Builders of small robot arms, walking robots and pan-tilt heads need a ready-made powered joint. They now buy bare servos and make their own supports, and an output shaft carried on one side only soon works loose. They want a dual-shaft digital servo: a position-controlled actuator that carries the moving link on both sides, supplied with a fixed and a moving bracket so that joints can be chained.

It works indoors in dry air at 0 to 40 °C, in short moves with long holds. The user's controller sends 500 to 2500 µs pulses for the full travel, through a three-way plug of 2.54 mm pitch. Frame plates bolt to either bracket with four M3 screws on a 10 mm square. With the brackets off, the driven shaft must take the arms users already own: 25-tooth spline, 5.9 mm across, M3 centre screw. Bolt-on parts use four M3 screws on a 14 mm circle.

The maker builds small geared motors. Its finest gear hob is module 0.3, and final assembly and soldering are done by hand.

| Item | Target or limit |
|---|---|
| Volume | 60,000 a year |
| Travel | 180°, centred on straight |
| Speed, no load, 6 V | 375°/s |
| Stall torque, 6 V | 1.47 N m |
| Sustained load | 0.49 N m; 1.8 kg carried 27 mm from the axis |
| Supply | 4.8 to 7.2 V; about 14 W at stall on 6 V |
| Joint held straight, without lead | at most 72 long, 66 along the axis, 24 mm wide |
| Mass with brackets | at most 100 g |
| Free lead | at least 250 mm |
| Cost to make | at most 8 US dollars |

## Design

**What the joint has to carry**

The payload asks for 1.8 × 9.81 × 0.027 = 0.48 N m for as long as the arm is held out. Stall is three times that. On 7.2 V the motor would push harder still, so I let the controller chop the current at 2.4 A. That holds stall to 1.53 N m. For strength I use 1.67, which covers a limit that sits 9 per cent high. At 27 mm it is a force of 62 N on the moving bracket.

375°/s is 62.5 rpm. A brushed iron-core motor, 16 mm across and 19 long, runs at 17,450 rpm unloaded on 6 V in its usual winding. Through the 277 to 1 that fits the case this is 378°/s, and under 1 per cent is left for drag, too little for four greased meshes. So I have it wound with 5 per cent fewer turns of thicker wire, for 18,300 rpm. It then gives 2.85 mN m per ampere, or 6.84 at 2.4 A. With 95 per cent assumed for each of four meshes, 6.84 × 277 × 0.81 gives 1.53 N m. Brush and bearing friction must still come off that, so I rate the joint at 1.47. A coreless motor would start faster, but the 8 dollar aim rules it out.

**Fitting 277 to 1 into a narrow body**

Three stages would save a gear. In a 24 mm body with 1.2 mm walls, though, the largest wheels have 70 teeth at module 0.3, 52 at 0.4 and 41 at 0.5. Against pinions of 9, 9 and 11 teeth that is 168 to 1. The motor would need over half as much torque again, and its extra mass would use up the allowance. So I take four spur stages: 9:52, 12:48, 9:36 and 11:33, which make 277.

Four stages in a line put the motor 38 mm from the output. With 27 mm to the moving web, 8 of motor radius, 1.6 of wall, 5 of gap and 2 of sheet, the joint is 82 mm long against 72 allowed. I fold the train instead. Gears A and C turn independently on one pin 11 mm from the output, and gear B turns 9 mm further on. The motor axis then falls at 20.15 mm, almost under gear B's pin at 20. That pin cannot stand in the deck, so it stands on a hood moulded over the motor pinion, and wheel B is a bell that reaches down over the hood to pinion A.

The case comes out at 40 × 20 × 40.5. The motor stands at one end. The position sensor sits under the output, with the board below it.

**Teeth, pins and bearings**

The last mesh carries 1.67 / 0.00825 = 202 N. On teeth 5.4 wide at module 0.5 that is 75 MPa. Divided by form factors of about 0.35 and 0.28, it gives some 215 MPa in the wheel and 270 in the pinion. Half-hard brass yields at about 310, so for a few stalls the wheel can be brass; the pinion is hard phosphor bronze, good for about 400, and so is pinion B. Fatigue over many stalls has yet to be worked out. Wheels A and B turn fastest, so they are 7075 aluminium for low inertia. Each compound gear is a pinion whose turned-down teeth press into a toothed hole in its wheel, so flanks carry the torque and friction does not have to.

The middle pin is a hardened 2 mm needle roller. The lower bush reacts 125 N, 6.5 mm from the output mesh: 812 N mm, or about 1,030 MPa if the gear's sleeve lends no stiffness. Soft steel would bend; hardened 100Cr6 yields at about 2,000. Brass bushes spread the pin's load into the moulded seats.

The output gear runs in two ball bearings. The mesh pushes with 202 / cos 25° = 223 N, and the lower bearing takes 7.7/8.9 of it, 193 N, against a static rating of 280. That leaves 87 N for its part of the arm's side load. With both legs bearing, this is 31 × 8.2/8.9 = 29 N; if play kept the idler off, it would be 62 × 18.6/8.9 = 130 N, too much. The bearing sits inside a recess in the gear, so it costs no height.

**The second side**

One shaft right through the body would drive both legs, but it would take the sensor's place and break through the middle of the board. I mould a 5.8 mm stub on the bottom cover instead, and an aluminium horn turns on it. The driven horn takes all the torque; the stub takes only its share of side load, about 31 N.

The sensor is a potentiometer on the output axis. A magnetic encoder would wear less, but costs more. An acetal coupler is pressed into the output gear and pinches the sensor's flats, so the feedback has no rotary play. The sensor has a 320° track and no end stops, because nothing inside stops the output when it is turned by hand.

**Making 60,000**

The three case parts are moulded in PA6-GF30 with 0.6° of draft on most walls, and all pull straight along the output axis. Lips locate the top cover and tabs the bottom one; dry indoor use needs no gasket. Four 2 × 32 screws clamp the stack. At the motor end, two of them share their holes in the bottom cover with bracket screws that come up from below, with 2.5 mm left between the points.

Both brackets are 2 mm 5052 sheet. Laser cutting would need no die, but every one of 120,000 brackets a year would then be bent by hand. A progressive die pierces, trims and bends them, with a 2 mm inside radius. Gears and horns are turned from bar, and their teeth are hobbed or broached. The output spline, at about module 0.22, is too fine for the maker's hobs and needs its own cutter. Motor, potentiometer, bearings, pins and screws are bought.

**Wires and order of work**

The lead has three cores and is 320 mm long. A soft grommet holds it at the lower seam. The two motor wires and three sensor wires are soldered from the open bottom, where the controller is also programmed. The sensor's wires have a service loop, so the board can be laid aside once the motor's are unsoldered.

Bushes and the second pin are pressed in first. Gear A slides in over the rim and under the hood, and the middle pin goes through it. Then come the lower bearing, potentiometer and motor, gear B, output gear, gear C and the top cover. The board follows, then the bottom cover and case screws. The fixed bracket goes on before the horns. The moving bracket slides over both horns, and their centre screws pass through its 8 mm holes.

**Check against the brief**

- Travel: met by the metal parts. At 90° either way the moving web's inner face is 25 mm from the axis and the case side 10. How the lead fares at both ends is to be tested. Reading the 500 to 2500 µs pulses awaits the firmware.
- Speed: 18,300 / 277.3 × 6 = 396°/s at the motor's nominal speed. Gear drag is not in that, so it is to be tested, at 0 °C too. The faster winding leaves 5 per cent for it.
- Stall torque: 2.4 × 2.85 × 277 × 0.81 gives 1.53 N m by calculation, before brush and bearing friction, which may take no more than 0.06; to be tested. At 40 °C the winding has 2.34 ohms and draws only 2.36 A on 6 V, less after a hold, so the warm stall must be calculated too.
- Sustained load: about 0.8 A, so 0.8² × 2.17 = 1.4 W of heat in the winding. To be tested in the closed case at 40 °C. A load whose centre lies beyond 27 mm must be lighter in proportion.
- Supply: the winding has 2.17 ohms, and bridge and shunt 0.2, so a stall at 2.4 A takes 2.4² × 2.37 = 13.7 W, met if the limit is true. Set 9 per cent high, it lets through 6²/2.37 = 15.2 W, so it must be trimmed on each board. Strength is worked at 7.2 V; running at 4.8 V is to be tested.
- Size: met. 64 of 72 long, 59.6 of 66 over the horn screws' heads, 20.2 of 24 wide over the label.
- Mass: about 89 g by estimate, within the limit of 100; to be weighed.
- Lead: met, about 300 mm outside the case against 250.
- Spline, hole patterns and plug: met as given.
- Cost: not costed; parts and labour must be priced before release. The iron-core motor, potentiometer, moulded case and stamped brackets serve it.
- Volume: moulds and dies suit it; cycle times are to be tested.

Some weak spots stay open. Flank pressure is around 900 MPa at a 6 V stall by estimate, so hard stalls bed the soft flanks in; the output gear, wheel C and pinions B and C need a harder metal. The idler has at least 0.2 mm of play on its stub, so the driven side takes load first; its horn must be bored closer. The driven horn's spline has 0.02 mm of play at each tooth, about 0.4° at the arm; the buyer has yet to say if that will do. There is no brake: holding takes current, and the arm comes down without power. Whether it may, or a brake must be added, is a question for the buyer. With the motor left open it would drop, so the bridge shorts the motor when the supply fails, on charge stored for its lower gates. The load then sinks at about a quarter of full speed, as 0.49 N m is a quarter of the 7.2 × 277, or 2.0 N m, that the motor would give on 6 V without the current limit; to be tested. The current limit, and the cut-back after a long stall, depend on firmware still to be written. Should it hang, a stalled motor could burn, so a watchdog with its own clock then resets the controller, which takes the motor off the supply and shorts it; to be tested. The lead has 8 mm between the grommet's nose and the moving web when straight, so it must be led aside with slack, and on that side the web pushes it along. The brackets and the driven horn cover case screws and must come off before the case opens.

The changes named above, the pricing, the buyer's answers and the tests of the watchdog and the shorting hold up the joint's release.

design.py (build123d, millimetres) builds the pieces and their assembly, and ends with product, the parts list, where each made piece names the folder of its shop programs. Its other words: bodies: what moves as one, the first standing still; joins: how the copies of a body hold; joints: a tree, each at 0 in the pose drawn; couples: gears, screws, belts and cables; cables: drawn only; order: each copy with the way it comes from, and how far; show: about six seconds of the product at work; stands: false if it is held, hung or bolted down; mounted: what a wall, door or bench holds; in_place: wound, tied or threaded where it sits; yearly: how many are made in a year; spec: the ratings, loads, sizes and flows of such a product; drives: what moves each axis; tools: tool points with their payload. Part 1 of 2:

FILE: design.py
"""RDS3115 dual-shaft digital robot servo with its two U brackets."""

from math import acos, cos, pi, radians, sin, tan
from typing import NamedTuple

from build123d import *


# The servo's own frame: Z is the output axis, 0 at the bottom face, and +X points to the lead's end.
SWING_ANGLE = 12
TRAVEL = 180

# Case
CASE_L, CASE_W, CASE_H = 40, 20, 40.5
LEAD_END = 10
FAR_END = LEAD_END - CASE_L
CASE_X = LEAD_END - CASE_L / 2
LOWER_SEAM, UPPER_SEAM = 11, 28
SEAM_BEVEL = 0.2
CORNER_R = 1.8
EDGE_BEVEL_W, EDGE_BEVEL_H, EDGE_BLEND, EDGE_ROUND = 0.8, 1.6, 2, 0.5
BOSS_D, BOSS_H, BOSS_TAPER, BOSS_ROUND = 13, 1.5, 12, 0.6
DRAFT, SHUT_OFF = 0.6, 3  # the second where steel shuts on steel
WALL, FLOOR = 1.2, 1.5
SKIN = 0.8  # what is left behind a blind hole
LEAD_IN, INSIDE_R = 0.3, 0.4
PLAY, POCKET_PLAY, GAP = 0.05, 0.15, 0.3  # a side: at lips, round bought parts, and between what must not touch
PILOT_PLAY, PUSH_FIT, NYLON_GRIP = 0.04, 0.01, 0.04  # on the diameter: at pilots, at bearing rings that slide home, and at those that are pressed on or into nylon
INNER_W = CASE_W - 2 * WALL
INNER_END = LEAD_END - WALL

# Case screws and mounting holes
SCREW_INSET = 2.5
SCREW_Y = CASE_W / 2 - SCREW_INSET
CORNERS = [(x, y) for x in (FAR_END + SCREW_INSET, LEAD_END - SCREW_INSET) for y in (-SCREW_Y, SCREW_Y)]
NOTCH_R, NOTCH_DEPTH = 2.3, 2
NOTCH_Z = CASE_H - NOTCH_DEPTH
SCREW_CLEAR_D, PILOT_D, PILOT_DEPTH = 2.1, 1.7, 4.6  # for 2 mm tapping screws
COLUMN_D = 4
MOUNT_X = -20  # middle of both mounting patterns
MOUNT_SQUARE, HOLE_CIRCLE = 15, 14
BOTTOM_MOUNTS = [(MOUNT_X + i * MOUNT_SQUARE / 2, j * MOUNT_SQUARE / 2) for i in (-1, 1) for j in (-1, 1)]
TOP_MOUNTS = [(MOUNT_X, -HOLE_CIRCLE / 2), (MOUNT_X - HOLE_CIRCLE / 2, 0), (MOUNT_X, HOLE_CIRCLE / 2)]
SPARE_X, SPARE_DEPTH = -7, 1.6  # a pair of unused holes beside the output boss
SPARE_HOLES = [(SPARE_X, -SCREW_Y), (SPARE_X, SCREW_Y)]
MOUTH_BEVEL = 0.2  # at pilot holes and tapped holes
DIMPLE_X, DIMPLE_D, DIMPLE_PIP_D, DIMPLE_DEPTH = -15, 2.2, 0.9, 0.3


class Gear(NamedTuple):
    module: float
    teeth: int
    shift: float = 0
    pressure: float = 25
    backlash: float = 0.03

    @property
    def pitch_d(self):
        return self.module * self.teeth

    @property
    def tip_d(self):
        return self.pitch_d + 2 * self.module * (self.shift + 1)

    @property
    def root_d(self):
        return self.pitch_d + 2 * self.module * (self.shift - 1.25)


# Gear train: four greased spur stages, 277 to 1, coarser and wider toward the output
# At the 1.47 N m of stall the last two stages have 200 and 190 MPa at the roots of their brass wheels, and 235 in the bronze pinions
FIRST_SHIFT, FIRST_PRESSURE, SHIFT, LAST_SHIFT = 0.45, 20, 0.2, 0.1
CLOSE_BACKLASH, FIRST_BACKLASH = 0.01, 0.05  # off each tooth
MOTOR_PINION = Gear(0.3, 9, FIRST_SHIFT, FIRST_PRESSURE, CLOSE_BACKLASH)  # no hob is finer than module 0.3
WHEEL_A = Gear(0.3, 52, -FIRST_SHIFT, FIRST_PRESSURE, FIRST_BACKLASH)
PINION_A, WHEEL_B = Gear(0.3, 12, SHIFT), Gear(0.3, 48, -SHIFT)
PINION_B, WHEEL_C = Gear(0.4, 9, SHIFT, backlash=CLOSE_BACKLASH), Gear(0.4, 36, -SHIFT, backlash=CLOSE_BACKLASH)
PINION_C, OUTPUT_WHEEL = Gear(0.5, 11, LAST_SHIFT, backlash=CLOSE_BACKLASH), Gear(0.5, 33, -LAST_SHIFT, backlash=CLOSE_BACKLASH)
MIDDLE_X = -(OUTPUT_WHEEL.pitch_d + PINION_C.pitch_d) / 2
SECOND_X = MIDDLE_X - (WHEEL_C.pitch_d + PINION_B.pitch_d) / 2
MOTOR_X = MIDDLE_X - (WHEEL_A.pitch_d + MOTOR_PINION.pitch_d) / 2

# Compound gears: a pinion's turned-down teeth are pressed into a toothed hole in its wheel, up to a shoulder
WHEEL_A_W, WHEEL_B_W, WHEEL_C_W, OUTPUT_W = 0.8, 1.1, 2.8, 5.4
SPIGOT_A_D, SPIGOT_B_D, SPIGOT_C_D = 3.9, 4, 5.9
BROACH_A_D, BROACH_B_D, BROACH_C_D = 3.3, 3.1, 4.7  # the broaches' pilot holes
SPIGOT_GRIP = 0.015  # on the tips only: the flanks carry the torque, and the bore closes by less than 0.01
BORE_A_D, BORE_B_D, BORE_C_D, MOTOR_PINION_BORE_D = 2.04, 1.535, 2.035, 1.48  # as reamed; 0.03 is left on the pins after pressing
GEAR_BEVEL, SPIGOT_BEVEL, SPIGOT_MOUTH = 0.1, 0.2, 0.25
BELL_D, BELL_BORE_D, BELL_ROOF_T = 10.2, 8.4, 1
BELL_HUB_D, BELL_HUB_L = 6.6, 1.5

# Heights of the gear stack, which stands in a tray below the upper seam
TRAY_DEPTH = 2
DECK_TOP = UPPER_SEAM - TRAY_DEPTH
END_FLOAT, FACE_GAP, SCREW_GAP = 0.1, 0.4, 0.5  # at each thrust face, between wheels that overlap, and over wheel A, where wheel B also passes the motor screws
BUSH_D, BUSH_L, BUSH_PROUD, BUSH_GRIP, BUSH_BORE_D = 3.6, 1.8, 0.2, 0.03, 2.02
PINION_A_L, MOTOR_PINION_L = 2.8, 2
GEAR_A_Z = DECK_TOP + BUSH_PROUD + END_FLOAT
WHEEL_B_Z = GEAR_A_Z + WHEEL_A_W + SCREW_GAP
OUTPUT_Z = PINION_C_Z = GEAR_A_Z + PINION_A_L + END_FLOAT
PINION_C_L = OUTPUT_W + FACE_GAP + WHEEL_C_W
GEAR_C_TOP = PINION_C_Z + PINION_C_L
TOP_BUSH_Z = GEAR_C_TOP + END_FLOAT
PINION_B_Z = OUTPUT_Z + OUTPUT_W - BELL_HUB_L
PINION_B_L = TOP_BUSH_Z - PINION_B_Z
BELL_DEPTH = PINION_B_Z - WHEEL_B_Z
BELL_H = BELL_DEPTH + BELL_ROOF_T

# Gear pins: the middle one is shut in between its bushes; the second is pressed into the hood, and slides into the cover
MIDDLE_PIN_D, MIDDLE_PIN_L, SECOND_PIN_D, SECOND_PIN_L = 2, 15, 1.5, 9.8
PIN_FLOAT, PIN_BEVEL, PIN_GRIP = 0.15, 0.2, 0.015
PIN_TOP = TOP_BUSH_Z + BUSH_L - PIN_FLOAT
MIDDLE_PIN_Z, SECOND_PIN_Z = PIN_TOP - MIDDLE_PIN_L, PIN_TOP - SECOND_PIN_L

# Ball bearings MR106ZZ and 618/5, which is open and runs in the gears' grease: bore, outside, width
# The lower one takes 170 N of the last mesh at stall; its static rating is 280 N
UPPER_BEARING, LOWER_BEARING = (6, 10, 3), (5, 11, 3)
UPPER_RING_T, LOWER_RING_T, RING_GAP, SHIELD_SINK = 0.5, 0.9, 0.1, 0.15
RELIEF = 0.2  # keeps a shoulder off the other ring
# Each bearing is pressed by the ring that meets nylon, and the output gear slides into the one and over the other
UPPER_SEAT_D, JOURNAL_D = UPPER_BEARING[1] - NYLON_GRIP, UPPER_BEARING[0] - PUSH_FIT
LOWER_STUB_D, LOWER_SEAT_D = LOWER_BEARING[0] + NYLON_GRIP, LOWER_BEARING[1] + PUSH_FIT
UPPER_BEARING_Z = GEAR_C_TOP + GAP

# Output shaft with the 25-tooth, 5.9 mm servo spline
SPLINE = Gear(0.22, 25, -0.1, 30, 0.02)
SPLINE_ROOT_D, SPLINE_L, SPLINE_TOP, SPLINE_BEVEL = 5.1, 3.5, 45.8, 0.5
SPLINE_GROOVE_D, SPLINE_GROOVE_W, JOURNAL_BEVEL = 5, 0.6, 0.3
SHOULDER_D = 6.6
CENTRE_THREAD_D, CENTRE_THREAD_DEPTH, CENTRE_DRILL_D, CENTRE_DRILL_DEPTH = 3, 6, 2.5, 7.2  # M3
SOCKET_L, SOCKET_W, SOCKET_R, SOCKET_DEPTH = 5.2, 3.4, 1.1, 2.6  # slot for the potentiometer's coupler
RECESS_RELIEF_D = 9.5

# Inside of the top cover
POCKET_W, OUTPUT_POCKET_D = 17.2, 17.9
BEARING_BOSS_D, BEARING_RELIEF_D, SHAFT_HOLE_D = 12.4, 8.6, 6.4
BUSH_BOSS_D, PIN_BOSS_D = 6, 4

# Gear deck
DECK_T, MOTOR_DECK_T = 1.8, 2.2
DECK_Z = DECK_TOP - DECK_T
LIP_T, LIP_H, LIP_REACH = 0.8, 0.9, 6
TRAY_W = POCKET_W - 2 * (PLAY + LIP_T)
HOOD_D, HOOD_H, HOOD_FRONT_X = 7.8, 5, -19.3
HOOD_ROOF_Z = UPPER_SEAM + WHEEL_A_W + GAP  # wheel A passes over the rim and under this roof
GEAR_A_LIFT = UPPER_SEAM + GAP / 2 - GEAR_A_Z
PEDESTAL_D, PEDESTAL_H, BEARING_SHOULDER_D, PEDESTAL_FLAT_X = 8.4, 2.6, 6.4, -2.75
BAY_START_X, PARTITION_T = -14, 1.1

# Motor
MOTOR_D, MOTOR_L, MOTOR_SHAFT_D, MOTOR_SHAFT_L = 16, 19, 1.5, 3.8
MOTOR_BOSS_D, MOTOR_BOSS_H, MOTOR_CAP_T = 5, 1, 1.5
MOTOR_SCREW_D, MOTOR_SCREW_CLEAR_D, MOTOR_SCREW_Y, MOTOR_THREAD_DEPTH = 1.6, 1.8, 6, 2.6
MOTOR_TAG_Y, TAG_W, TAG_T, TAG_L = 4.4, 1.4, 0.3, 2.5
ARMATURE_D, ARMATURE_TOP, ARMATURE_L, POLE_SLOT_W, AIR_GAP = 10.6, -3, 10.5, 1.2, 0.3
COMMUTATOR_D, COMMUTATOR_L = 3.6, 3
MOTOR_Z = DECK_TOP - MOTOR_DECK_T
MOTOR_PILOT_D = MOTOR_BOSS_D + PILOT_PLAY  # sets the first mesh
MOTOR_SCREWS = [(MOTOR_X, -MOTOR_SCREW_Y), (MOTOR_X, MOTOR_SCREW_Y)]

# Potentiometer: centred by its bush, and clamped by a screw on each side
# It has no end stops, like the output, and its track spans more than the 273 degrees that the bracket can be swung by hand
POT_D, POT_H, POT_BUSH_D, POT_BUSH_H, POT_SHAFT_D, POT_SHAFT_HOLE_D = 10, 4.5, 4.5, 1.2, 3, 3.3
POT_FLATS, POT_FLATS_L, POT_PROUD = 1.8, 2.2, 0.2
POT_TONGUE_W, POT_TONGUE_T, POT_TONGUE_REACH, POT_LUG_X = 6, 1.2, 7.5, 6.5
POT_RING_T, POT_SCREW_Y, POT_PILOT_D, POT_BOSS_D = 1.1, 6.6, 1.2, 3.2
POT_SCREWS = [(0, -POT_SCREW_Y), (0, POT_SCREW_Y)]
POT_Z = DECK_Z - POT_H

# Coupler: pressed home between the flanks of the output gear's slot, whose ends leave its two jaws room to pinch the potentiometer's flats
COUPLER_GROOVE_DEPTH, JAW_ROOM, SLOT_GRIP, FLATS_GRIP = 1.8, 0.08, 0.06, 0.04
COUPLER_L, COUPLER_W, COUPLER_H = SOCKET_L - 2 * JAW_ROOM, SOCKET_W + SLOT_GRIP, SOCKET_DEPTH
COUPLER_Z = OUTPUT_Z + LOWER_BEARING[2] + RELIEF
POT_SHAFT_TOP = COUPLER_Z + COUPLER_GROOVE_DEPTH - RELIEF

# Board and what holds it
BOARD_Z, BOARD_T, BOARD_W = 13, 1, 17
BOARD_X0, BOARD_X1, BOARD_NOTCH_R = -11, 8.5, 2.3
LEDGE_XS, LEDGE_L, LEDGE_W = (-9.8, 3), 1, 1.1
TAB_SPANS, TAB_T, TAB_SHORT = ((-13.9, -9), (1, 5.3)), 0.9, 0.2
TAB_RIB_SPANS = (TAB_SPANS[0], (TAB_SPANS[1][0], LEAD_END - SCREW_INSET))  # the ribs under the tabs; the second runs into the corner post
LEAD_PAD_X, MOTOR_PAD_X, POT_PAD_X, PAD_PITCH = 2.5, -9.5, -7.8, 2
WIRE_NOTCH_W, WIRE_NOTCH_DEPTH, WIRE_NOTCH_R = 5.8, 2, 1  # lets the potentiometer's wires through to the open side

# Idler stub
STUB_D, STUB_PILOT_D = 5.8, 2.25
STUB_CORE_D, STUB_BOSS_D, STUB_BOSS_TOP = 10, 5.2, 4

# Horns
HORN_D, HORN_T, HUB_D, HORN_BEVEL = 20, 2.2, 9, 0.2
HORN_THREAD_D, HORN_FLOOR, HORN_CLEAR_D = 3, 1, 3.2
HORN_PILOT_D, SPLINE_PLAY, HORN_MOUTH = 5.2, 0.02, 0.5
CHIP_GROOVE_D, CHIP_GROOVE_W = 6.4, 0.8  # the spline's broach runs out into it
IDLER_BORE_D, IDLER_HUB_L = 6, 0.9
IDLER_RECESS_D, IDLER_RECESS_DEPTH = 7.6, 0.5  # under the idler screw's head
DRIVE_FACE_Z = SPLINE_TOP + HORN_FLOOR

# Brackets
SHEET_T, BRACKET_W = 2, 20
BEND_R = 2  # the least that the sheet bears
SWING_OUTSIDE, SWING_REACH, FIXED_REACH = 55.6, 27, 37
IDLER_FACE_Z = DRIVE_FACE_Z - (SWING_OUTSIDE - 2 * SHEET_T)
STUB_END = IDLER_FACE_Z + IDLER_RECESS_DEPTH - GAP
LEG_HOLE_D, WEB_HOLE_D, SMALL_HOLE_D, MOUNT_HOLE_D = 8, 6, 3.2, 2.4
LEG_HOLE_ANGLES = (0, 45, 90, 180, 270, 315)
WEB_PITCH = 10
FIXED_LEG_END_X, FIXED_LEG_CORNER_R = -10.2, 1.5

# Label, grommet, lead and plug
LABEL_L, LABEL_W, LABEL_T, LABEL_CORNER_R = 30, 12, 0.2, 0.5
GROMMET_H, GROMMET_NECK_W, GROMMET_FLANGE_W, GROMMET_FLANGE_T = 4.8, 5.6, 7.4, 1.2
NOSE_ROOT, NOSE_TIP, NOSE_REACH, NOSE_ROUND = (6.6, 4.2), (6, 3.6), 7, 0.9
LEAD_NOTCH_W, LEAD_NOTCH_H, LEAD_GRIP = 5.3, 4.4, 0.15  # the notch squeezes the neck, and the grommet the lead
LEAD_Z = LOWER_SEAM - LEAD_NOTCH_H / 2
CORE_D = 1.3
MOTOR_WIRE_D, POT_WIRE_D, WIRE_BEND = 0.9, 0.7, 4
LOOP_R, LOOP_Z = 2.4, 5.5  # service loop of the potentiometer's wires
PLUG_L, PLUG_W, PLUG_T, PLUG_PITCH = 14, 7.8, 2.6, 2.54  # JR servo plug
PLUG_COLLAR_L, PLUG_STEP, PLUG_KEY_BEVEL = 4.5, 0.15, 0.5
CONTACT_W, CONTACT_L, CONTACT_START, CONTACT_BORE = 1.6, 11, 2, 0.7
WINDOW_X, WINDOW_L, LATCH_L, LATCH_SLIT = 9.5, 1.8, 3.2, 0.3
TIE_BORE, TIE_T, TIE_W, TIE_SKEW, TIE_TAIL_L = (6.2, 4.2), 0.7, 2.4, 10, 3
PLUG_AT, PLUG_HEADING = (50, 25), -90
TIE_AT, TIE_HEADING = (45.5, 57), 107

# Screws: shank, length, head across, head height
CASE_SCREW, MOUNT_SCREW = (2, 32, 3.8, 1.66), (2, 6, 3.8, 1.66)
HORN_SCREW, CENTRE_SCREW, IDLER_SCREW = (3, 5, 5.2, 2), (3, 6, 5.6, 2.4), (2.6, 8, 5, 2)
MOTOR_SCREW, POT_SCREW = (1.6, 4, 3.2, 1.3), (1.4, 4, 2.6, 1.2)
IDLER_FLANGE_D, POT_FLANGE_D, FLANGE_T = 7.2, 4, 0.5

BASE = (Align.CENTER, Align.CENTER, Align.MIN)
HANG = (Align.CENTER, Align.CENTER, Align.MAX)


def level(z, down=False):
    """The plane at height z; what is drawn on it is extruded up, or down."""
    return Plane((0, 0, z), x_dir=(1, 0, 0), z_dir=(0, 0, -1 if down else 1))


def lean(depth):
    return depth * tan(radians(DRAFT))


def discs(d, z, places=((0, 0),), down=False):
    with BuildSketch(level(z, down)) as sketch:
        with Locations(*places):
            Circle(d / 2)
    return sketch.sketch


def half_section(*corners):
    """The half section through (diameter, height) corners, to be revolved about Z."""
    with BuildSketch(Plane.XZ) as sketch:
        with BuildLine():
            Polyline(*[(d / 2, z) for d, z in corners], close=True)
        make_face()
    return sketch.sketch


def case_outline(z, down=False):
    """The case is widest at the lower seam and leans in from there."""
    inset = lean(abs(z - LOWER_SEAM))
    with BuildSketch(level(z, down)) as sketch:
        with Locations((CASE_X, 0)):
            RectangleRounded(CASE_L - 2 * inset, CASE_W - 2 * inset, CORNER_R - inset)
    return sketch.sketch


def inner_outline(start_x, down=False):
    """The room inside the walls at the lower seam."""
    with BuildSketch(level(LOWER_SEAM, down)) as sketch:
        with Locations(((start_x + INNER_END) / 2, 0)):
            Rectangle(INNER_END - start_x, INNER_W)
    return sketch.sketch


def corner_posts(r, z, down=False, corners=CORNERS):
    """Posts that fill the corners to within r of the screws, and end inside the walls."""
    with BuildSketch(level(z, down)) as sketch:
        add(corner_squares(r, corners))
        with Locations((CASE_X, 0)):
            Rectangle(CASE_L - 2 * SKIN, CASE_W - 2 * SKIN, mode=Mode.INTERSECT)
    return sketch.sketch


def corner_squares(r, corners=CORNERS):
    """At each corner of the case, all that lies within r of its screw or further out."""
    with BuildSketch() as sketch:
        for x, y in corners:
            with Locations((x + (r if x > CASE_X else -r), y + (r if y > 0 else -r))):
                RectangleRounded(4 * r, 4 * r, r)
    return sketch.sketch


def seat(d, depth):
    """A flat-bottomed bore with a lead-in, at the current locations."""
    Cylinder(d / 2, depth, align=HANG, mode=Mode.SUBTRACT)
    Cone(d / 2, d / 2 + LEAD_IN, LEAD_IN, align=HANG, mode=Mode.SUBTRACT)


def mouth(d, bevel=MOUTH_BEVEL):
    """The countersink of a hole, at the current locations."""
    Cone(d / 2 - bevel, d / 2 + bevel, 2 * bevel, align=HANG, mode=Mode.SUBTRACT)


def edges_at(part, z):
    return part.edges().filter_by(lambda edge: all(abs((edge @ t).Z - z) < 0.01 for t in (0, 0.5)))


def cover_blank(seam, face):
    """The outer body of a cover, from its seam to its bevelled face, with the round boss on the output axis."""
    down = face < seam
    way = -1 if down else 1
    with BuildPart() as blank:
        extrude(case_outline(seam, down), abs(face - seam), taper=DRAFT)
        flat = blank.faces().sort_by(Axis.Z)[0 if down else -1]
        chamfer(flat.edges(), EDGE_BEVEL_W, EDGE_BEVEL_H, reference=flat)
        fillet(edges_at(blank, face - way * EDGE_BEVEL_H), EDGE_BLEND)
        fillet(edges_at(blank, face), EDGE_ROUND)
        extrude(discs(BOSS_D, face, down=down), BOSS_H, taper=BOSS_TAPER)
        fillet(edges_at(blank, face + way * BOSS_H), BOSS_ROUND)
    return blank.part


def make_top_cover():
    ceiling = CASE_H - FLOOR
    seat_l = UPPER_BEARING[2]
    with BuildPart() as cover:
        add(cover_blank(UPPER_SEAM, CASE_H))
        # Gear room, widened round the output gear
        with BuildSketch(level(UPPER_SEAM)):
            with Locations((SECOND_X / 2, 0)):
                SlotCenterToCenter(-SECOND_X, POCKET_W)
        extrude(amount=ceiling - UPPER_SEAM, taper=DRAFT, mode=Mode.SUBTRACT)
        fillet(edges_at(cover, ceiling), INSIDE_R)
        extrude(discs(OUTPUT_POCKET_D, UPPER_SEAM), OUTPUT_Z + OUTPUT_W + END_FLOAT + FACE_GAP - UPPER_SEAM, taper=DRAFT, mode=Mode.SUBTRACT)
        # Screw notches, each on a pad
        extrude(corner_posts(NOTCH_R + WALL, ceiling, down=True), ceiling - NOTCH_Z + WALL)
        extrude(level(NOTCH_Z) * corner_squares(NOTCH_R), NOTCH_DEPTH, mode=Mode.SUBTRACT)
        # Bosses for the bearing, the two pins and the bracket screws
        extrude(discs(BEARING_BOSS_D, ceiling, down=True), ceiling - UPPER_BEARING_Z)
        extrude(discs(BUSH_BOSS_D, ceiling, [(MIDDLE_X, 0)], down=True), ceiling - TOP_BUSH_Z - BUSH_PROUD)
        second_boss_z = PINION_B_Z + PINION_B_L + END_FLOAT
        extrude(discs(PIN_BOSS_D, ceiling, [(SECOND_X, 0)], down=True), ceiling - second_boss_z)
        extrude(discs(COLUMN_D, ceiling, TOP_MOUNTS, down=True), PILOT_DEPTH + SKIN - FLOOR, taper=DRAFT)
        extrude(discs(COLUMN_D, ceiling, SPARE_HOLES, down=True), SPARE_DEPTH + SKIN - FLOOR, taper=DRAFT)
        # Seats and holes
        with Locations(level(UPPER_BEARING_Z, down=True)):
            seat(UPPER_SEAT_D, seat_l)
            Hole(BEARING_RELIEF_D / 2, seat_l + RELIEF)
            Hole(SHAFT_HOLE_D / 2)
        with Locations(Pos(MIDDLE_X, 0) * level(TOP_BUSH_Z + BUSH_PROUD, down=True)):
            seat(BUSH_D, BUSH_L - BUSH_PROUD)
        with Locations(Pos(SECOND_X, 0) * level(second_boss_z, down=True)):
            seat(SECOND_PIN_D + PILOT_PLAY, PIN_TOP + PIN_FLOAT - second_boss_z)
        extrude(discs(PILOT_D, CASE_H, TOP_MOUNTS, down=True), PILOT_DEPTH, taper=DRAFT, mode=Mode.SUBTRACT)
        extrude(discs(PILOT_D, CASE_H, SPARE_HOLES, down=True), SPARE_DEPTH, taper=DRAFT, mode=Mode.SUBTRACT)
        with Locations(level(CASE_H)), Locations(*TOP_MOUNTS, *SPARE_HOLES):
            mouth(PILOT_D)
        depth = NOTCH_Z - UPPER_SEAM
        extrude(discs(SCREW_CLEAR_D + 2 * lean(depth), NOTCH_Z, CORNERS, down=True), depth, taper=DRAFT, mode=Mode.SUBTRACT)
        # Dimple in the face
        with BuildSketch(level(CASE_H, down=True)):
            with Locations((DIMPLE_X, 0)):
                Circle(DIMPLE_D / 2)
                Circle(DIMPLE_PIP_D / 2, mode=Mode.SUBTRACT)
        extrude(amount=DIMPLE_DEPTH, mode=Mode.SUBTRACT)
    return cover.part


def pinion_room():
    """The motor's pilot bore, and above it the room for its pinion, up to the hood's roof."""
    with BuildPart() as room:
        with Locations(Pos(MOTOR_X, 0) * level(MOTOR_Z, down=True)):
            Cylinder(MOTOR_PILOT_D / 2, MOTOR_BOSS_H, align=HANG)
            Cone(MOTOR_PILOT_D / 2, MOTOR_PILOT_D / 2 + LEAD_IN, LEAD_IN, align=HANG)
        extrude(discs(MOTOR_PILOT_D, MOTOR_Z + MOTOR_BOSS_H, [(MOTOR_X, 0)]), HOOD_ROOF_Z - MOTOR_Z - MOTOR_BOSS_H, taper=SHUT_OFF)
    return room.part


def make_middle_case():
    height = UPPER_SEAM - LOWER_SEAM
    motor_bore_d = MOTOR_D + 2 * POCKET_PLAY + 2 * lean(MOTOR_Z - LOWER_SEAM)
    stub_l = LOWER_BEARING[2]
    with BuildPart() as case:
        extrude(case_outline(LOWER_SEAM), height, taper=DRAFT)
        chamfer(edges_at(case, LOWER_SEAM) + edges_at(case, UPPER_SEAM), SEAM_BEVEL)
        # Tray for the gears, widened round wheel A
        with BuildSketch(level(UPPER_SEAM, down=True)):
            with Locations((SECOND_X / 2, 0)):
                SlotCenterToCenter(-SECOND_X, TRAY_W)
        extrude(amount=TRAY_DEPTH, taper=DRAFT, mode=Mode.SUBTRACT)
        extrude(discs(WHEEL_A.tip_d + 2 * GAP, UPPER_SEAM, [(MIDDLE_X, 0)], down=True), TRAY_DEPTH, taper=DRAFT, mode=Mode.SUBTRACT)
        # Bay for potentiometer and board, screw columns, and the motor's pocket behind a partition
        bay_h = DECK_Z - LOWER_SEAM
        extrude(inner_outline(BAY_START_X), bay_h, taper=DRAFT, mode=Mode.SUBTRACT)
        fillet(edges_at(case, DECK_Z), INSIDE_R)
        extrude(corner_posts(COLUMN_D / 2 + lean(bay_h), DECK_Z, down=True, corners=CORNERS[2:]), bay_h, taper=DRAFT)
        with BuildSketch(level(DECK_Z, down=True)):
            with Locations((MOTOR_X, 0)):
                Circle(motor_bore_d / 2 + PARTITION_T)
            with Locations((BAY_START_X - WALL, 0)):
                Rectangle(MOTOR_D, CASE_W, align=(Align.MIN, Align.CENTER), mode=Mode.INTERSECT)
        extrude(amount=bay_h, taper=DRAFT)
        extrude(discs(motor_bore_d, LOWER_SEAM, [(MOTOR_X, 0)]), MOTOR_Z - LOWER_SEAM, taper=DRAFT, mode=Mode.SUBTRACT)
        # Ribs that the board lies under
        rib_h = DECK_Z - BOARD_Z - BOARD_T
        with BuildSketch(level(DECK_Z, down=True)):
            with Locations(*[(x, side * (INNER_W - LEDGE_W) / 2) for x in LEDGE_XS for side in (-1, 1)]):
                Rectangle(LEDGE_L + 2 * lean(rib_h), LEDGE_W + 4 * lean(rib_h))
        extrude(amount=rib_h, taper=DRAFT)
        # Potentiometer pocket: a ring with a gap for the tongue, and two screw bosses that join the walls
        ring_h = POT_H - POT_PROUD
        extrude(discs(POT_D + 2 * POCKET_PLAY + 2 * POT_RING_T, DECK_Z, down=True), ring_h, taper=DRAFT)
        with BuildSketch(level(DECK_Z, down=True)):
            Rectangle(POT_BOSS_D, CASE_W - 2 * SKIN)
        extrude(amount=ring_h, taper=DRAFT)
        extrude(discs(POT_D + 2 * POCKET_PLAY + 2 * lean(ring_h), DECK_Z - ring_h), ring_h, taper=DRAFT, mode=Mode.SUBTRACT)
        with Locations((POT_TONGUE_REACH / 2, 0, POT_Z)):
            Box(POT_TONGUE_REACH, POT_TONGUE_W + 2 * POCKET_PLAY, POT_TONGUE_T + GAP, align=BASE, mode=Mode.SUBTRACT)
        extrude(discs(POT_PILOT_D, DECK_Z - ring_h, POT_SCREWS), ring_h, taper=DRAFT, mode=Mode.SUBTRACT)
        # Pedestal for the lower bearing, flatted to pass wheel A; the potentiometer's bush is centred in the same bore
        for d, top in ((PEDESTAL_D, DECK_TOP + PEDESTAL_H), (BEARING_SHOULDER_D, OUTPUT_Z)):
            with BuildSketch(level(DECK_TOP)):
                Circle(d / 2)
                with Locations((PEDESTAL_FLAT_X, 0)):
                    Rectangle(d, d, align=(Align.MAX, Align.CENTER), mode=Mode.SUBTRACT)
            extrude(amount=top - DECK_TOP, taper=DRAFT)
        extrude(discs(LOWER_STUB_D, OUTPUT_Z), stub_l)
        chamfer(edges_at(case, OUTPUT_Z + stub_l), LEAD_IN)
        depth = OUTPUT_Z + stub_l - DECK_Z
        extrude(discs(POT_SHAFT_HOLE_D + 2 * lean(depth), DECK_Z), depth, taper=DRAFT, mode=Mode.SUBTRACT)
        with Locations(level(DECK_Z, down=True)):
            seat(POT_BUSH_D + PILOT_PLAY, POT_BUSH_H + END_FLOAT)
        # Seat of the middle pin's bush
        with BuildSketch(level(DECK_Z, down=True)):
            with Locations((MIDDLE_X, 0)):
                Circle(BUSH_BOSS_D / 2)
            with Locations((MOTOR_X, 0)):
                Circle(motor_bore_d / 2 + PARTITION_T / 2, mode=Mode.SUBTRACT)
        extrude(amount=SKIN)
        with Locations((MIDDLE_X, 0, DECK_TOP)):
            seat(BUSH_D, BUSH_L - BUSH_PROUD)
        # Hood over the motor pinion, open toward wheel A; the second pin's boss overhangs only the pilot bore, which stays whole
        hood_top = PINION_B_Z - END_FLOAT
        with BuildSketch(level(DECK_TOP)):
            with Locations((SECOND_X, 0)):
                Circle(HOOD_D / 2)
            with Locations((HOOD_FRONT_X, 0)):
                Rectangle(HOOD_D, HOOD_D, align=(Align.MIN, Align.CENTER), mode=Mode.SUBTRACT)
        extrude(amount=HOOD_H, taper=DRAFT)
        extrude(discs(PIN_BOSS_D + 2 * lean(hood_top - HOOD_ROOF_Z), HOOD_ROOF_Z, [(SECOND_X, 0)]), hood_top - HOOD_ROOF_Z, taper=DRAFT)
        add(pinion_room(), mode=Mode.SUBTRACT)
        with Locations((SECOND_X, 0, hood_top)):
            seat(SECOND_PIN_D - PIN_GRIP, hood_top - SECOND_PIN_Z)
        # Lips that locate the top cover
        for x, d, side in ((0, OUTPUT_POCKET_D, 1), (SECOND_X, POCKET_W, -1)):
            with BuildSketch(level(UPPER_SEAM)):
                with Locations((x, 0)):
                    Circle(d / 2 - PLAY)
                    Circle(d / 2 - PLAY - LIP_T, mode=Mode.SUBTRACT)
                with Locations((x + side * (d / 2 - LIP_REACH / 2), 0)):
                    Rectangle(LIP_REACH, CASE_W, mode=Mode.INTERSECT)
            extrude(amount=LIP_H)
            rim = edges_at(case, UPPER_SEAM + LIP_H).filter_by(GeomType.CIRCLE)
            chamfer(rim.filter_by(lambda edge: abs(edge.radius - d / 2 + PLAY) < 0.01), LEAD_IN)
        # Screw holes
        extrude(discs(MOTOR_SCREW_CLEAR_D, MOTOR_Z, MOTOR_SCREWS), MOTOR_DECK_T, mode=Mode.SUBTRACT)
        extrude(discs(SCREW_CLEAR_D + 2 * lean(height), LOWER_SEAM, CORNERS), height, taper=DRAFT, mode=Mode.SUBTRACT)
    return case.part


def grommet_notch():
    with BuildPart() as notch:
        with BuildSketch(level(LOWER_SEAM, down=True)):
            with Locations((LEAD_END - WALL / 2, 0)):
                Rectangle(2 * WALL, LEAD_NOTCH_W + lean(LEAD_NOTCH_H))
        extrude(amount=LEAD_NOTCH_H, taper=DRAFT)
    return notch.part


def make_bottom_cover():
    blind = [place for place in BOTTOM_MOUNTS if place not in CORNERS]
    with BuildPart() as cover:
        add(cover_blank(LOWER_SEAM, 0))
        extrude(inner_outline(FAR_END + WALL, down=True), LOWER_SEAM - FLOOR, taper=DRAFT, mode=Mode.SUBTRACT)
        fillet(edges_at(cover, FLOOR), INSIDE_R)
        extrude(corner_posts(COLUMN_D / 2 + lean(LOWER_SEAM - FLOOR), FLOOR), LOWER_SEAM - FLOOR, taper=DRAFT)
        # Idler stub, with its boss cored out from inside
        extrude(discs(STUB_CORE_D, FLOOR, down=True), BOSS_H, taper=BOSS_TAPER, mode=Mode.SUBTRACT)
        extrude(discs(STUB_BOSS_D, FLOOR - BOSS_H), STUB_BOSS_TOP + SKIN - FLOOR + BOSS_H, taper=DRAFT)
        tip_d = STUB_D - 2 * lean(-BOSS_H - STUB_END)
        revolve(half_section((0, -BOSS_H), (STUB_D, -BOSS_H), (tip_d, STUB_END + LEAD_IN), (tip_d - 2 * LEAD_IN, STUB_END), (0, STUB_END)), Axis.Z)
        extrude(discs(STUB_PILOT_D, STUB_END), STUB_BOSS_TOP - STUB_END, taper=DRAFT, mode=Mode.SUBTRACT)
        # Tabs that enter the middle case and shut the board in under its ribs
        with BuildSketch(level(FLOOR)):
            for x0, x1 in TAB_RIB_SPANS:
                with GridLocations(0, INNER_W - TAB_T + GAP, 1, 2), Locations(((x0 + x1) / 2, 0)):
                    Rectangle(x1 - x0 + 2 * lean(LOWER_SEAM - FLOOR), TAB_T + GAP + 2 * lean(LOWER_SEAM - FLOOR))
        extrude(amount=LOWER_SEAM - FLOOR, taper=DRAFT)
        with BuildSketch(level(LOWER_SEAM)):
            for x0, x1 in TAB_SPANS:
                with GridLocations(0, INNER_W - TAB_T - PLAY, 1, 2), Locations(((x0 + x1) / 2, 0)):
                    Rectangle(x1 - x0, TAB_T - PLAY)
        extrude(amount=BOARD_Z - TAB_SHORT - LOWER_SEAM)
        chamfer(edges_at(cover, BOARD_Z - TAB_SHORT).filter_by(Axis.X).filter_by(lambda edge: abs(edge.center().Y) > (INNER_W - TAB_T) / 2), LEAD_IN)
        # Pilot holes: the case screws and the outer bracket screws share the corner ones
        extrude(discs(COLUMN_D, FLOOR, blind), PILOT_DEPTH + SKIN - FLOOR, taper=DRAFT)
        extrude(discs(PILOT_D, 0, blind), PILOT_DEPTH, taper=DRAFT, mode=Mode.SUBTRACT)
        extrude(discs(PILOT_D, 0, CORNERS), LOWER_SEAM / 2, taper=DRAFT, mode=Mode.SUBTRACT)
        extrude(discs(PILOT_D, LOWER_SEAM, CORNERS, down=True), LOWER_SEAM / 2, taper=DRAFT, mode=Mode.SUBTRACT)
        add(grommet_notch(), mode=Mode.SUBTRACT)
    return cover.part


def flank_angle(gear, r, thicker=0.0):
    """Half the angle, in radians, that an involute tooth spans at radius r."""
    pressure = radians(gear.pressure)
    thickness = gear.module * (pi / 2 + 2 * gear.shift * tan(pressure)) - gear.backlash + thicker
    there = acos(min(gear.pitch_d / 2 * cos(pressure) / r, 1))
    return thickness / gear.pitch_d + (tan(pressure) - pressure) - (tan(there) - there)


def toothed(gear, z=0.0, root_d=None, tip_d=None, thicker=0.0):
    """A gear's outline at height z, with a tooth on +X."""
    root, tip = (root_d or gear.root_d) / 2, (tip_d or gear.tip_d) / 2
    base = gear.pitch_d / 2 * cos(radians(gear.pressure))
    start = base if base > root + 0.01 else root
    radii = (start, (start + tip) / 2, tip)
    step = 2 * pi / gear.teeth

    def point(k, r, side):
        angle = k * step + side * flank_angle(gear, r, thicker)
        return r * cos(angle), r * sin(angle)

    edges = []
    for k in range(gear.teeth):
        for side in (-1, 1):
            edges.append(Edge.make_three_point_arc(*[point(k, r, side) for r in radii]))
            if start > root:
                edges.append(Edge.make_line(point(k, root, side), point(k, start, side)))
        edges.append(Edge.make_three_point_arc(point(k, tip, -1), point(k, tip, 0), point(k, tip, 1)))
        edges.append(Edge.make_three_point_arc(point(k, root, 1), point(k + 0.5, root, 0), point(k + 1, root, -1)))
    return level(z) * Face(Wire(edges))


def tooth_gaps(gear, z=0.0, root_d=None):
    """What the cutter takes from a blank."""
    return discs(gear.tip_d + 1, z) - toothed(gear, z, root_d, gear.tip_d + 0.04)


def spigot_hole(pinion, spigot_d, pilot_d):
    """Gear, root and tip of the broached hole that grips a pinion's spigot."""
    return dict(gear=pinion, root_d=pilot_d, tip_d=spigot_d - SPIGOT_GRIP)


SPIGOT_A_HOLE = spigot_hole(PINION_A, SPIGOT_A_D, BROACH_A_D)
SPIGOT_B_HOLE = spigot_hole(PINION_B, SPIGOT_B_D, BROACH_B_D)
SPIGOT_C_HOLE = spigot_hole(PINION_C, SPIGOT_C_D, BROACH_C_D)
SPLINE_HOLE = dict(gear=SPLINE, root_d=HORN_PILOT_D, tip_d=SPLINE.tip_d + 2 * SPLINE_PLAY, thicker=SPLINE_PLAY)


def pinion(gear, length, spigot_d, spigot_l, bore_d, entry_z):
    """A pinion that runs on a pin; its spigot is at z = 0, and the pin enters at entry_z."""
    b = GEAR_BEVEL
    with BuildPart() as part:
        revolve(half_section((bore_d, 0), (spigot_d - 2 * SPIGOT_BEVEL, 0), (spigot_d, SPIGOT_BEVEL), (spigot_d, spigot_l), (gear.tip_d, spigot_l),
                             (gear.tip_d, length - b), (gear.tip_d - 2 * b, length), (bore_d, length)), Axis.Z)
        extrude(tooth_gaps(gear), length, mode=Mode.SUBTRACT)
        with Locations(level(entry_z, down=entry_z == 0)):
            mouth(bore_d, LEAD_IN)
    return part.part


def make_pinion_a():
    return pinion(PINION_A, PINION_A_L, SPIGOT_A_D, WHEEL_A_W, BORE_A_D, PINION_A_L)


def make_pinion_b():
    return pinion(PINION_B, PINION_B_L, SPIGOT_B_D, BELL_HUB_L, BORE_B_D, 0)


def make_pinion_c():
    return pinion(PINION_C, PINION_C_L, SPIGOT_C_D, WHEEL_C_W, BORE_C_D, PINION_C_L)


def make_motor_pinion():
    with BuildPart() as part:
        extrude(discs(MOTOR_PINION.tip_d, 0), MOTOR_PINION_L)
        chamfer(edges_at(part, MOTOR_PINION_L), GEAR_BEVEL)
        extrude(tooth_gaps(MOTOR_PINION), MOTOR_PINION_L, mode=Mode.SUBTRACT)
        Hole(MOTOR_PINION_BORE_D / 2)
        with Locations(level(0, down=True)):
            mouth(MOTOR_PINION_BORE_D)
    return part.part


def flat_wheel(gear, width, hole):
    with BuildPart() as part:
        extrude(toothed(gear), width)
        extrude(toothed(**hole), width, mode=Mode.SUBTRACT)
        with Locations(level(width)):
            mouth(hole["root_d"], SPIGOT_MOUTH)
    return part.part


def make_wheel_a():
    return flat_wheel(WHEEL_A, WHEEL_A_W, SPIGOT_A_HOLE)


def make_wheel_c():
    return flat_wheel(WHEEL_C, WHEEL_C_W, SPIGOT_C_HOLE)


def make_wheel_b():
    """A bell that reaches down over the hood to pinion A."""
    top = BELL_DEPTH + BELL_HUB_L
    with BuildPart() as part:
        extrude(toothed(WHEEL_B), WHEEL_B_W)
        extrude(discs(BELL_D, 0), BELL_H)
        extrude(discs(BELL_HUB_D, 0), top)
        extrude(discs(BELL_BORE_D, 0), BELL_DEPTH, mode=Mode.SUBTRACT)
        extrude(toothed(z=BELL_DEPTH, **SPIGOT_B_HOLE), BELL_HUB_L, mode=Mode.SUBTRACT)
        with Locations(level(top)):
            mouth(BROACH_B_D, SPIGOT_MOUTH)
    return part.part


# The output gear's own heights, from its underside
OUTPUT_L = SPLINE_TOP - OUTPUT_Z
OUTPUT_SHOULDER = UPPER_BEARING_Z - END_FLOAT - OUTPUT_Z
SPLINE_START = OUTPUT_L - SPLINE_L
RECESS_DEPTH = LOWER_BEARING[2] + RELIEF


def make_output_gear():
    journal_d, seat_d, seat_l = JOURNAL_D, LOWER_SEAT_D, LOWER_BEARING[2]
    groove = SPLINE_START - SPLINE_GROOVE_W
    with BuildPart() as part:
        revolve(half_section((0, OUTPUT_W), (SHOULDER_D, OUTPUT_W), (SHOULDER_D, OUTPUT_SHOULDER), (journal_d, OUTPUT_SHOULDER),
                             (journal_d, groove - JOURNAL_BEVEL), (journal_d - 2 * JOURNAL_BEVEL, groove), (SPLINE_GROOVE_D, groove), (SPLINE_GROOVE_D, SPLINE_START),
                             (SPLINE.tip_d, SPLINE_START), (SPLINE.tip_d, OUTPUT_L - SPLINE_BEVEL), (SPLINE.tip_d - 2 * SPLINE_BEVEL, OUTPUT_L), (0, OUTPUT_L)), Axis.Z)
        extrude(tooth_gaps(SPLINE, SPLINE_START, SPLINE_ROOT_D), SPLINE_L, mode=Mode.SUBTRACT)
        extrude(toothed(OUTPUT_WHEEL), OUTPUT_W)
        # Seat of the lower bearing, and the slot for the potentiometer's coupler
        revolve(half_section((0, 0), (seat_d + 2 * LEAD_IN, 0), (seat_d, LEAD_IN), (seat_d, seat_l), (RECESS_RELIEF_D, seat_l), (RECESS_RELIEF_D, RECESS_DEPTH), (0, RECESS_DEPTH)), Axis.Z, mode=Mode.SUBTRACT)
        with BuildSketch(level(RECESS_DEPTH)):
            RectangleRounded(SOCKET_L, SOCKET_W, SOCKET_R)
        extrude(amount=SOCKET_DEPTH, mode=Mode.SUBTRACT)
        # M3 for the horn's centre screw
        thread_end, drill_end = OUTPUT_L - CENTRE_THREAD_DEPTH, OUTPUT_L - CENTRE_DRILL_DEPTH
        revolve(half_section((0, OUTPUT_L), (CENTRE_THREAD_D, OUTPUT_L), (CENTRE_THREAD_D, thread_end), (CENTRE_DRILL_D, thread_end),
                             (CENTRE_DRILL_D, drill_end), (0, drill_end - CENTRE_DRILL_D / 2 / tan(radians(70)))), Axis.Z, mode=Mode.SUBTRACT)
        with Locations(level(OUTPUT_L)):
            mouth(CENTRE_THREAD_D)
    return part.part


def make_coupler():
    """It passes on the turning without play, and slides on the flats with the output's end float."""
    with BuildPart() as part:
        with BuildSketch():
            RectangleRounded(COUPLER_L, COUPLER_W, SOCKET_R)
        extrude(amount=COUPLER_H)
        chamfer(edges_at(part, COUPLER_H), LEAD_IN)
        half = (POT_FLATS - FLATS_GRIP) / 2
        with BuildSketch(Plane.XZ):
            with BuildLine():
                side = Polyline((0, 0), (half + LEAD_IN, 0), (half, LEAD_IN), (half, COUPLER_GROOVE_DEPTH), (0, COUPLER_GROOVE_DEPTH))
                mirror(side, Plane.YZ)
            make_face()
        extrude(amount=COUPLER_W, both=True, mode=Mode.SUBTRACT)
    return part.part


def make_pin_bush():
    """The pin enters at z = 0."""
    # Knurled outside to bite into its moulded seat; drawn smooth
    with BuildPart() as part:
        extrude(discs(BUSH_D + BUSH_GRIP, 0), BUSH_L)
        chamfer(edges_at(part, BUSH_L), LEAD_IN)
        with Locations(level(0, down=True)):
            seat(BUSH_BORE_D, BUSH_L)
    return part.part


def horn(hub_l):
    """Disc, hub and four M3 holes on the 14 mm circle; the outer face is at z = 0."""
    with BuildPart() as part:
        extrude(discs(HORN_D, 0), HORN_T)
        chamfer(part.edges().filter_by(GeomType.CIRCLE), HORN_BEVEL)
        extrude(discs(HUB_D, HORN_T), hub_l)
        chamfer(edges_at(part, HORN_T + hub_l), HORN_BEVEL)
        with PolarLocations(HOLE_CIRCLE / 2, 4):
            Hole(HORN_THREAD_D / 2)
        with Locations(level(HORN_T)), PolarLocations(HOLE_CIRCLE / 2, 4):
            mouth(HORN_THREAD_D)
    return part.part


def make_drive_horn():
    with BuildPart() as part:
        add(horn(HORN_FLOOR + SPLINE_L - HORN_T))
        Hole(HORN_CLEAR_D / 2)
        extrude(toothed(z=HORN_FLOOR, **SPLINE_HOLE), SPLINE_L, mode=Mode.SUBTRACT)
        extrude(discs(CHIP_GROOVE_D, HORN_FLOOR), CHIP_GROOVE_W, mode=Mode.SUBTRACT)
        with Locations(level(HORN_FLOOR + SPLINE_L)):
            mouth(HORN_PILOT_D, HORN_MOUTH)
    return part.part


def make_idler_horn():
    with BuildPart() as part:
        add(horn(IDLER_HUB_L))
        with Locations((0, 0, HORN_T + IDLER_HUB_L)):
            seat(IDLER_BORE_D, HORN_T + IDLER_HUB_L)
        extrude(discs(IDLER_RECESS_D, 0), IDLER_RECESS_DEPTH, mode=Mode.SUBTRACT)
    return part.part


def channel(outside, reach):
    """A U of sheet about z = 0: its web's outer face is at x = reach, and its legs run back past the origin."""
    with BuildPart() as part:
        with BuildSketch(Plane.XZ) as section:
            for inset, mode in ((0, Mode.ADD), (SHEET_T, Mode.SUBTRACT)):
                with Locations((reach - inset, 0)):
                    RectangleRounded(4 * reach, outside - 2 * inset, BEND_R + SHEET_T - inset, align=(Align.MAX, Align.CENTER), mode=mode)
        extrude(amount=BRACKET_W / 2, both=True)
    return part.part


def round_leg(reach, z):
    with BuildSketch(level(z)) as sketch:
        Circle(BRACKET_W / 2)
        Rectangle(reach, BRACKET_W, align=(Align.MIN, Align.CENTER))
    return sketch.sketch


SWING_LEG_HOLES = [(HOLE_CIRCLE / 2 * cos(radians(a)), HOLE_CIRCLE / 2 * sin(radians(a))) for a in LEG_HOLE_ANGLES]
SWING_WEB_HOLES = [(i * WEB_PITCH / 2, j * WEB_PITCH / 2) for i in (-1, 1) for j in (-3, -1, 1, 3)]
FIXED_WEB_HOLES = [(i * WEB_PITCH / 2, j * WEB_PITCH / 2) for i in (-1, 1) for j in (-1, 1)]


def web_holes(reach, places):
    with BuildSketch(Plane.YZ.offset(reach - SHEET_T)) as sketch:
        Circle(WEB_HOLE_D / 2)
        with Locations(*places):
            Circle(SMALL_HOLE_D / 2)
    return sketch.sketch


def make_swinging_bracket():
    half = SWING_OUTSIDE / 2
    with BuildPart() as part:
        add(channel(SWING_OUTSIDE, SWING_REACH))
        extrude(round_leg(SWING_REACH, -half), SWING_OUTSIDE, mode=Mode.INTERSECT)
        Hole(LEG_HOLE_D / 2)
        with Locations(*SWING_LEG_HOLES):
            Hole(SMALL_HOLE_D / 2)
        extrude(web_holes(SWING_REACH, SWING_WEB_HOLES), SHEET_T, mode=Mode.SUBTRACT)
    return part.part

# The fixed bracket's origin is the middle of its mounting patterns, and its web points to its own +X
FIXED_OUTSIDE = CASE_H + 2 * SHEET_T
FIXED_WEB_X = FIXED_REACH + MOUNT_X
FIXED_LEG_OVER = FIXED_LEG_END_X - MOUNT_X
FIXED_TOP_HOLES = [(MOUNT_X - x, y) for x, y in TOP_MOUNTS]
FIXED_BOTTOM_HOLES = [(MOUNT_X - x, y) for x, y in BOTTOM_MOUNTS]


def make_fixed_bracket():
    half = FIXED_OUTSIDE / 2
    with BuildPart() as outline:
        extrude(round_leg(FIXED_WEB_X, 0), half)
        with BuildSketch() as square_leg:
            with Locations((-FIXED_LEG_OVER, 0)):
                Rectangle(FIXED_LEG_OVER + FIXED_WEB_X, BRACKET_W, align=(Align.MIN, Align.CENTER))
            fillet(square_leg.vertices().group_by(Axis.X)[0], FIXED_LEG_CORNER_R)
        extrude(amount=-half)
    with BuildPart() as part:
        add(channel(FIXED_OUTSIDE, FIXED_WEB_X))
        add(outline.part, mode=Mode.INTERSECT)
        Hole(LEG_HOLE_D / 2)
        extrude(discs(MOUNT_HOLE_D, CASE_H / 2, FIXED_TOP_HOLES), SHEET_T, mode=Mode.SUBTRACT)
        extrude(discs(MOUNT_HOLE_D, -half, FIXED_BOTTOM_HOLES), SHEET_T, mode=Mode.SUBTRACT)
        extrude(web_holes(FIXED_WEB_X, FIXED_WEB_HOLES), SHEET_T, mode=Mode.SUBTRACT)
    return part.part


def make_label():
    with BuildPart() as part:
        with BuildSketch():
            RectangleRounded(LABEL_L, LABEL_W, LABEL_CORNER_R)
        extrude(amount=LABEL_T)
    return part.part


def lead_passage(start_x, end_x):
    """Grips three cores side by side."""
    with BuildPart() as part:
        with BuildSketch(Plane.YZ.offset(start_x)):
            SlotOverall(3 * CORE_D - LEAD_GRIP, CORE_D - LEAD_GRIP)
        extrude(amount=end_x - start_x)
    return part.part


def make_grommet():
    """x = 0 is the case's end face; the wall sits between the two flanges."""
    with BuildPart() as part:
        for x, size in ((GROMMET_FLANGE_T, NOSE_ROOT), (NOSE_REACH, NOSE_TIP)):
            with BuildSketch(Plane.YZ.offset(x)):
                RectangleRounded(*size, NOSE_ROUND + 0.2)
        loft()
        fillet(part.faces().sort_by(Axis.X)[-1].edges(), NOSE_ROUND)
        for x in (0, -WALL - GROMMET_FLANGE_T):
            with BuildSketch(Plane.YZ.offset(x)):
                RectangleRounded(GROMMET_FLANGE_W, GROMMET_H, 0.5)
            extrude(amount=GROMMET_FLANGE_T)
        with Locations((-WALL / 2, 0, 0)):
            Box(WALL, GROMMET_NECK_W, GROMMET_H)
        add(lead_passage(-WALL - GROMMET_FLANGE_T, NOSE_REACH), mode=Mode.SUBTRACT)
    return part.part


def make_board():
    with BuildPart() as part:
        with BuildSketch() as outline:
            with Locations(((BOARD_X0 + BOARD_X1) / 2, 0)):
                Rectangle(BOARD_X1 - BOARD_X0, BOARD_W)
            add(corner_squares(BOARD_NOTCH_R), mode=Mode.SUBTRACT)
            with Locations((BOARD_X0, 0)):
                RectangleRounded(2 * WIRE_NOTCH_DEPTH, WIRE_NOTCH_W, WIRE_NOTCH_R, mode=Mode.SUBTRACT)
        extrude(amount=BOARD_T)
    return part.part


def make_motor():
    """The can, with its front face at z = 0, its end cap and its two tags."""
    with BuildPart() as part:
        Cylinder(MOTOR_D / 2, MOTOR_L, align=HANG)
        fillet(edges_at(part, 0), 0.6)
        chamfer(edges_at(part, -MOTOR_L), 0.3)
        revolve(half_section((MOTOR_D - 0.4, MOTOR_CAP_T - MOTOR_L), (MOTOR_D, MOTOR_CAP_T - MOTOR_L - 0.2), (MOTOR_D, MOTOR_CAP_T - MOTOR_L + 0.2)), Axis.Z, mode=Mode.SUBTRACT)
        extrude(discs(MOTOR_BOSS_D, 0), MOTOR_BOSS_H)
        extrude(discs(MOTOR_BOSS_D, -MOTOR_L, down=True), MOTOR_BOSS_H)
        with Locations((0, -MOTOR_TAG_Y, -MOTOR_L), (0, MOTOR_TAG_Y, -MOTOR_L)):
            Box(TAG_W, TAG_T, TAG_L, align=HANG)
        extrude(discs(ARMATURE_D + 2 * AIR_GAP, ARMATURE_TOP + AIR_GAP, down=True), ARMATURE_L + COMMUTATOR_L + 2 * AIR_GAP, mode=Mode.SUBTRACT)
        extrude(discs(MOTOR_SHAFT_D + 0.04, -MOTOR_L), MOTOR_L + MOTOR_BOSS_H, mode=Mode.SUBTRACT)
        extrude(discs(MOTOR_SCREW_D, 0, [(0, y) for _, y in MOTOR_SCREWS], down=True), MOTOR_THREAD_DEPTH, mode=Mode.SUBTRACT)
    return part.part


def make_motor_rotor():
    """Shaft, three-pole armature and commutator."""
    with BuildPart() as part:
        with BuildSketch(level(ARMATURE_TOP, down=True)):
            Circle(ARMATURE_D / 2)
            with PolarLocations(ARMATURE_D / 2, 3):
                Rectangle(ARMATURE_D / 2, POLE_SLOT_W, mode=Mode.SUBTRACT)
        extrude(amount=ARMATURE_L)
        extrude(discs(COMMUTATOR_D, ARMATURE_TOP - ARMATURE_L, down=True), COMMUTATOR_L)
        extrude(discs(MOTOR_SHAFT_D, -MOTOR_L + END_FLOAT), MOTOR_L - END_FLOAT + MOTOR_SHAFT_L)
        chamfer(edges_at(part, MOTOR_SHAFT_L), 0.15)
    return part.part


def make_potentiometer():
    """The body, with its back at z = 0, its bush, and the tongue that carries three lugs."""
    with BuildPart() as part:
        extrude(discs(POT_D, 0), POT_H)
        chamfer(edges_at(part, POT_H), 0.4)
        extrude(discs(POT_BUSH_D, POT_H), POT_BUSH_H)
        Box(POT_TONGUE_REACH, POT_TONGUE_W, POT_TONGUE_T, align=(Align.MIN, Align.CENTER, Align.MIN))
        with Locations((POT_LUG_X, 0, 0)), GridLocations(0, PAD_PITCH, 1, 3):
            Box(TAG_T, TAG_W, TAG_L, align=HANG)
        extrude(discs(POT_SHAFT_D + 0.04, SKIN), POT_H + POT_BUSH_H, mode=Mode.SUBTRACT)
    return part.part


def make_potentiometer_shaft():
    top = POT_SHAFT_TOP - POT_Z
    with BuildPart() as part:
        extrude(discs(POT_SHAFT_D, SKIN + END_FLOAT), top - SKIN - END_FLOAT)
        chamfer(edges_at(part, top), 0.3)
        with Locations((0, 0, top)), GridLocations(POT_FLATS + POT_SHAFT_D, 0, 2, 1):
            Box(POT_SHAFT_D, POT_SHAFT_D, POT_FLATS_L, align=HANG, mode=Mode.SUBTRACT)
    return part.part


def make_inner_ring(bore, _, width, ring_t):
    with BuildPart() as part:
        extrude(discs(bore + 2 * ring_t, 0), width)
        Hole(bore / 2)
        chamfer(part.edges().filter_by(GeomType.CIRCLE), 0.1)
    return part.part


def make_outer_ring(bore, outside, width, ring_t):
    # Outer ring, balls, and cage or shields as one solid
    with BuildPart() as part:
        extrude(discs(outside, 0), width)
        chamfer(part.edges().filter_by(GeomType.CIRCLE), 0.1)
        Hole(bore / 2 + ring_t + RING_GAP)
        for z in (0, width - SHIELD_SINK):
            extrude(discs(outside - 2 * ring_t, z), SHIELD_SINK, mode=Mode.SUBTRACT)
    return part.part


def make_pin(d, length):
    with BuildPart() as part:
        extrude(discs(d, 0), length)
        chamfer(part.edges().filter_by(GeomType.CIRCLE), PIN_BEVEL)
    return part.part


def make_screw(d, length, head_d, head_h, pointed=False, flange_d=None):
    """A cross-recessed pan-head screw; the head bears on z = 0."""
    tip_d, tip_l = (0.2 * d, 0.8 * d) if pointed else (0.76 * d, 0.12 * d)
    with BuildPart() as part:
        extrude(discs(head_d, 0), head_h)
        fillet(edges_at(part, head_h), 0.55 * head_h)
        if flange_d:
            extrude(discs(flange_d, 0), FLANGE_T)
        revolve(half_section((0, 0), (d, 0), (d, tip_l - length), (tip_d, -length), (0, -length)), Axis.Z)
        for plane in (Plane.XZ, Plane.YZ):
            with BuildSketch(plane):
                Polygon((-0.3 * head_d, head_h), (-0.08 * head_d, 0.3 * head_h), (0.08 * head_d, 0.3 * head_h), (0.3 * head_d, head_h), align=None)
            extrude(amount=0.065 * head_d, both=True, mode=Mode.SUBTRACT)
    return part.part


def make_plug():
    """The lead enters at x = 0; the latch windows face down."""
    with BuildPart() as part:
        with BuildSketch(Plane.YZ) as nose:
            Rectangle(PLUG_W - 2 * PLUG_STEP, PLUG_T - PLUG_STEP)
            chamfer(nose.vertices().group_by(Axis.Y)[-1], PLUG_KEY_BEVEL)
        extrude(amount=PLUG_L)
        Box(PLUG_COLLAR_L, PLUG_W, PLUG_T, align=(Align.MIN, Align.CENTER, Align.CENTER))
        with GridLocations(0, PLUG_PITCH, 1, 3):
            Box(CONTACT_START + CONTACT_L, CONTACT_W, CONTACT_W, align=(Align.MIN, Align.CENTER, Align.CENTER), mode=Mode.SUBTRACT)
            Box(PLUG_L, CONTACT_BORE + 0.4, CONTACT_BORE + 0.4, align=(Align.MIN, Align.CENTER, Align.CENTER), mode=Mode.SUBTRACT)
            with Locations(Plane.YZ.offset(PLUG_L)):
                Wedge(CONTACT_BORE + 0.4, LEAD_IN, CONTACT_BORE + 0.4, -LEAD_IN, -LEAD_IN, CONTACT_BORE + 0.4 + LEAD_IN, CONTACT_BORE + 0.4 + LEAD_IN,
                      rotation=(90, 0, 0), align=(Align.CENTER, Align.MAX, Align.CENTER), mode=Mode.SUBTRACT)
            with Locations((WINDOW_X, 0, 0)):
                Box(WINDOW_L, CONTACT_W, PLUG_T, align=HANG, mode=Mode.SUBTRACT)
            with Locations(*[(WINDOW_X - (WINDOW_L + LATCH_L) / 2, side * (CONTACT_W - LATCH_SLIT) / 2, 0) for side in (-1, 1)]):
                Box(LATCH_L, LATCH_SLIT, PLUG_T, align=HANG, mode=Mode.SUBTRACT)
    return part.part


def make_plug_contact():
    with BuildPart() as part:
        with BuildSketch(Plane.YZ):
            Rectangle(CONTACT_W, CONTACT_W)
            Rectangle(CONTACT_BORE, CONTACT_BORE, mode=Mode.SUBTRACT)
        extrude(amount=CONTACT_L)
    return part.part
